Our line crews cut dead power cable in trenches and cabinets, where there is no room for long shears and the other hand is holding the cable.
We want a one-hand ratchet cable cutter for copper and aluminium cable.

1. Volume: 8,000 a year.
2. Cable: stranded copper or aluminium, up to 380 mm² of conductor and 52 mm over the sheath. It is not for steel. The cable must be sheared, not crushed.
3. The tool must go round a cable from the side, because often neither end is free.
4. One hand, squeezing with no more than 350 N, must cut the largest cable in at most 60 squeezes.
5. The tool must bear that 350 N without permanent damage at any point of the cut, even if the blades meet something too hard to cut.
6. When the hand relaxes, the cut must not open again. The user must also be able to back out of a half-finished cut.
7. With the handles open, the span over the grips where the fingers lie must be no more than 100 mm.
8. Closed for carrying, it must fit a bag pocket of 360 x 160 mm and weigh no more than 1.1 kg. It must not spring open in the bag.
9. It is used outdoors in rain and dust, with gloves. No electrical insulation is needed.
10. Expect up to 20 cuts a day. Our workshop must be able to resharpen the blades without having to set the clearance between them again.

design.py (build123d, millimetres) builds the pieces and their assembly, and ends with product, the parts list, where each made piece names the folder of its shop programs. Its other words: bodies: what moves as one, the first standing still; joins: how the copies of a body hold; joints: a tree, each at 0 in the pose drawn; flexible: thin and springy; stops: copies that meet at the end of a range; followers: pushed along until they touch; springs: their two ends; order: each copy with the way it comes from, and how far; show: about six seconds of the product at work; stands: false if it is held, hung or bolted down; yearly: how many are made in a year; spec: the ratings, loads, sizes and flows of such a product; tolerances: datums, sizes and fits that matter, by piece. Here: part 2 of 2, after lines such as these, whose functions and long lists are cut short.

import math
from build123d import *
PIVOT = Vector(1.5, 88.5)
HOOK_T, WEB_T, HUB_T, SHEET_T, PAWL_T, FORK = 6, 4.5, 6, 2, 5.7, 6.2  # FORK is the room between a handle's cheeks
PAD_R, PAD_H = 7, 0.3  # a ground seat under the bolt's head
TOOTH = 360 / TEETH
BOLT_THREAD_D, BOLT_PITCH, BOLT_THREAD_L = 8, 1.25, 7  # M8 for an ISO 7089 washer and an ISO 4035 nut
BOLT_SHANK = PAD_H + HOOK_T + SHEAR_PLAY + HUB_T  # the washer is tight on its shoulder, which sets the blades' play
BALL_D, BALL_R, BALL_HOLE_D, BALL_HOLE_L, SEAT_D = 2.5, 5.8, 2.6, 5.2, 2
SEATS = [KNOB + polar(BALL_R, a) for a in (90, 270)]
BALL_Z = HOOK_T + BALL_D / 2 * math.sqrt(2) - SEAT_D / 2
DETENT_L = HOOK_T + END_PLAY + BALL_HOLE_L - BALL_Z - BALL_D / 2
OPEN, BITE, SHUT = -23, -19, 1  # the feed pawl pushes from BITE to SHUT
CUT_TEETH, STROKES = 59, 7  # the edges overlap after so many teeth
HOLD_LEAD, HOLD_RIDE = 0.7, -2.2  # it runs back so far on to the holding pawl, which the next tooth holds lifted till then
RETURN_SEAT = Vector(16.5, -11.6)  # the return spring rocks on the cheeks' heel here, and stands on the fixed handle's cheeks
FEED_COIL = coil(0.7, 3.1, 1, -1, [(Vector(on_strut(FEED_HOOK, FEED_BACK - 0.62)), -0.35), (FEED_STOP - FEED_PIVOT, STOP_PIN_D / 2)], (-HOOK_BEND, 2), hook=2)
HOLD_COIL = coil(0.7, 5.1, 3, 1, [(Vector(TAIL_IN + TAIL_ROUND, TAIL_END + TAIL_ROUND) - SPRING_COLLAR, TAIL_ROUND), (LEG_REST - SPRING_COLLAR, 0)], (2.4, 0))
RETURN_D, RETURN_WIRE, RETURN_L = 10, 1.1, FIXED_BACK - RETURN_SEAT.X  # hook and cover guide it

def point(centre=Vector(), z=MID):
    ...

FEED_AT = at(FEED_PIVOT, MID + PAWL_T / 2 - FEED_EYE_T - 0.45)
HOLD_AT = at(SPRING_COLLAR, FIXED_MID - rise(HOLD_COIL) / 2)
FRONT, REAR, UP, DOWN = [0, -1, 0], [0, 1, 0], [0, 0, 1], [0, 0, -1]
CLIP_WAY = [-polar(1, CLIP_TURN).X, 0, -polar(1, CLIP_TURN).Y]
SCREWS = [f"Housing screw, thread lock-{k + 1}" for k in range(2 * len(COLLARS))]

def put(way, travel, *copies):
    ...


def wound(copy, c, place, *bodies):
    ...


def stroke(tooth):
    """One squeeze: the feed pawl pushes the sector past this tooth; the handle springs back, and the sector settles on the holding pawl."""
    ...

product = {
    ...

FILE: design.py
    "stops": [
        {"joint": "squeeze", "at": OPEN, "between": ["Moving handle-1", "Stop collar-1"]},
        {"joint": "squeeze", "at": SHUT, "between": ["Moving handle-1", "Stop collar-1"]},
    ],

    "followers": [
        {"joint": "feed", "between": ["Feed pawl-1", "Sector blade-1", "Stop pin-2"], "toward": 1},
        {"joint": "hold", "between": ["Holding pawl-1", "Sector blade-1"], "toward": 1},
        {"joint": "detent", "between": ["Detent ball-1", "Hook blade-1"], "toward": -1},
    ],
    "springs": [
        {"copy": "Return spring-1", "from": ["handle", point(RETURN_SEAT)], "to": ["frame", point(RETURN_SEAT + Vector(RETURN_L))]},
        wound("Feed spring-1", FEED_COIL, FEED_AT, "feed pawl", "handle"),
        wound("Holding spring-1", HOLD_COIL, HOLD_AT, "holding pawl", "frame"),
        {"copy": "Detent spring-1", "from": ["ball", point(SEATS[0], BALL_Z + BALL_D / 2)], "to": ["knob", point(SEATS[0], BALL_Z + BALL_D / 2 + DETENT_L)]},
    ],
    "order": [  # torsion springs go in as they sit
        {"group": "moving handle", "steps": [
            {"put": ["Moving handle-1"]},
            put(DOWN, 160, "Moving grip-1"),  # moulded on in place
            put(UP, 40, "Feed spring-1"),
            put(UP, 40, "Feed pawl-1"),
            put(FRONT, 15, "Pawl pin-1", "Stop pin-1")]},
        {"group": "fixed handle", "steps": [
            {"put": ["Fixed handle-1"]},
            put(DOWN, 160, "Fixed grip-1"),  # moulded on in place
            put(UP, 45, "Holding spring-1"),
            put(UP, 40, "Holding pawl-1"),
            put(FRONT, 20, "Collar-1", "Collar-2", "Pawl pin-2")]},
        {"group": "blades", "steps": [
            {"put": ["Hook blade-1"]},
            put(REAR, 10, "Stop pin-2"),
            put(FRONT, 25, "Pivot bolt-1"),
            put(REAR, 20, "Sector blade-1"),
            put(REAR, 15, "Washer-1"),
            put(REAR, 15, "Pivot nut, thread lock-1")]},
        {"group": "knob", "steps": [
            {"put": ["Lock knob-1"]},
            put(REAR, 30, "Detent spring-1"),
            put(REAR, 30, "Detent ball-1")]},
        {"put": ["Cover-1"]},
        put(REAR, 25, "Handle pin-1"),  # stands in the cover and pilots the moving handle
        put(FRONT, 20, "Stop collar-1"),
        put(FRONT, 30, "@fixed handle"),
        put(REAR, 15, *SCREWS[3:]),
        put(FRONT, 35, "@moving handle"),
        put(FRONT, 20, "Return spring-1"),
        put(FRONT, 30, "@blades"),
        put(FRONT, 15, *SCREWS[:3]),
        put(CLIP_WAY, 12, "Clip-1"),
        put(FRONT, 25, "@knob"),
        put(UP, 12, "Clip-2"),
    ],
    "show": [
        {"move": {"lock": 180}, "seconds": 0.5},
        {"move": {"squeeze": OPEN}, "seconds": 0.3},
        {"move": {"cut": (CUT_TEETH - STROKES) * TOOTH - HOLD_LEAD}, "seconds": 1.4},  # pushed up to the cable by hand
        *[move for k in range(CUT_TEETH - STROKES, CUT_TEETH) for move in stroke(k + 1)],
    ],
    "spec": {"size": [140, None, 323], "grams": 900, "loads": [{"joint": "squeeze", "newtons": 400}, {"joint": "cut", "newton_metres": 220}]},
    "tolerances": {  # the three ground lengths that set the blades' play
        "Hook blade": {"datums": [[40, 0, 0]], "features": [{"at": [PIVOT.X + PAD_R - 0.7, PIVOT.Y, HOOK_T + PAD_H], "place": 0.01}]},
        "Sector blade": {"datums": [[-40, 10, 0]], "features": [{"at": [PAD_R, 0, -HUB_T], "place": 0.01}]},
        "Pivot bolt": {"datums": [[PAD_R, 0, 0]], "features": [{"at": [BOLT_THREAD_D / 2 + 0.5, 0, -BOLT_SHANK], "place": 0.01}]},
    },
    "stands": False,
}
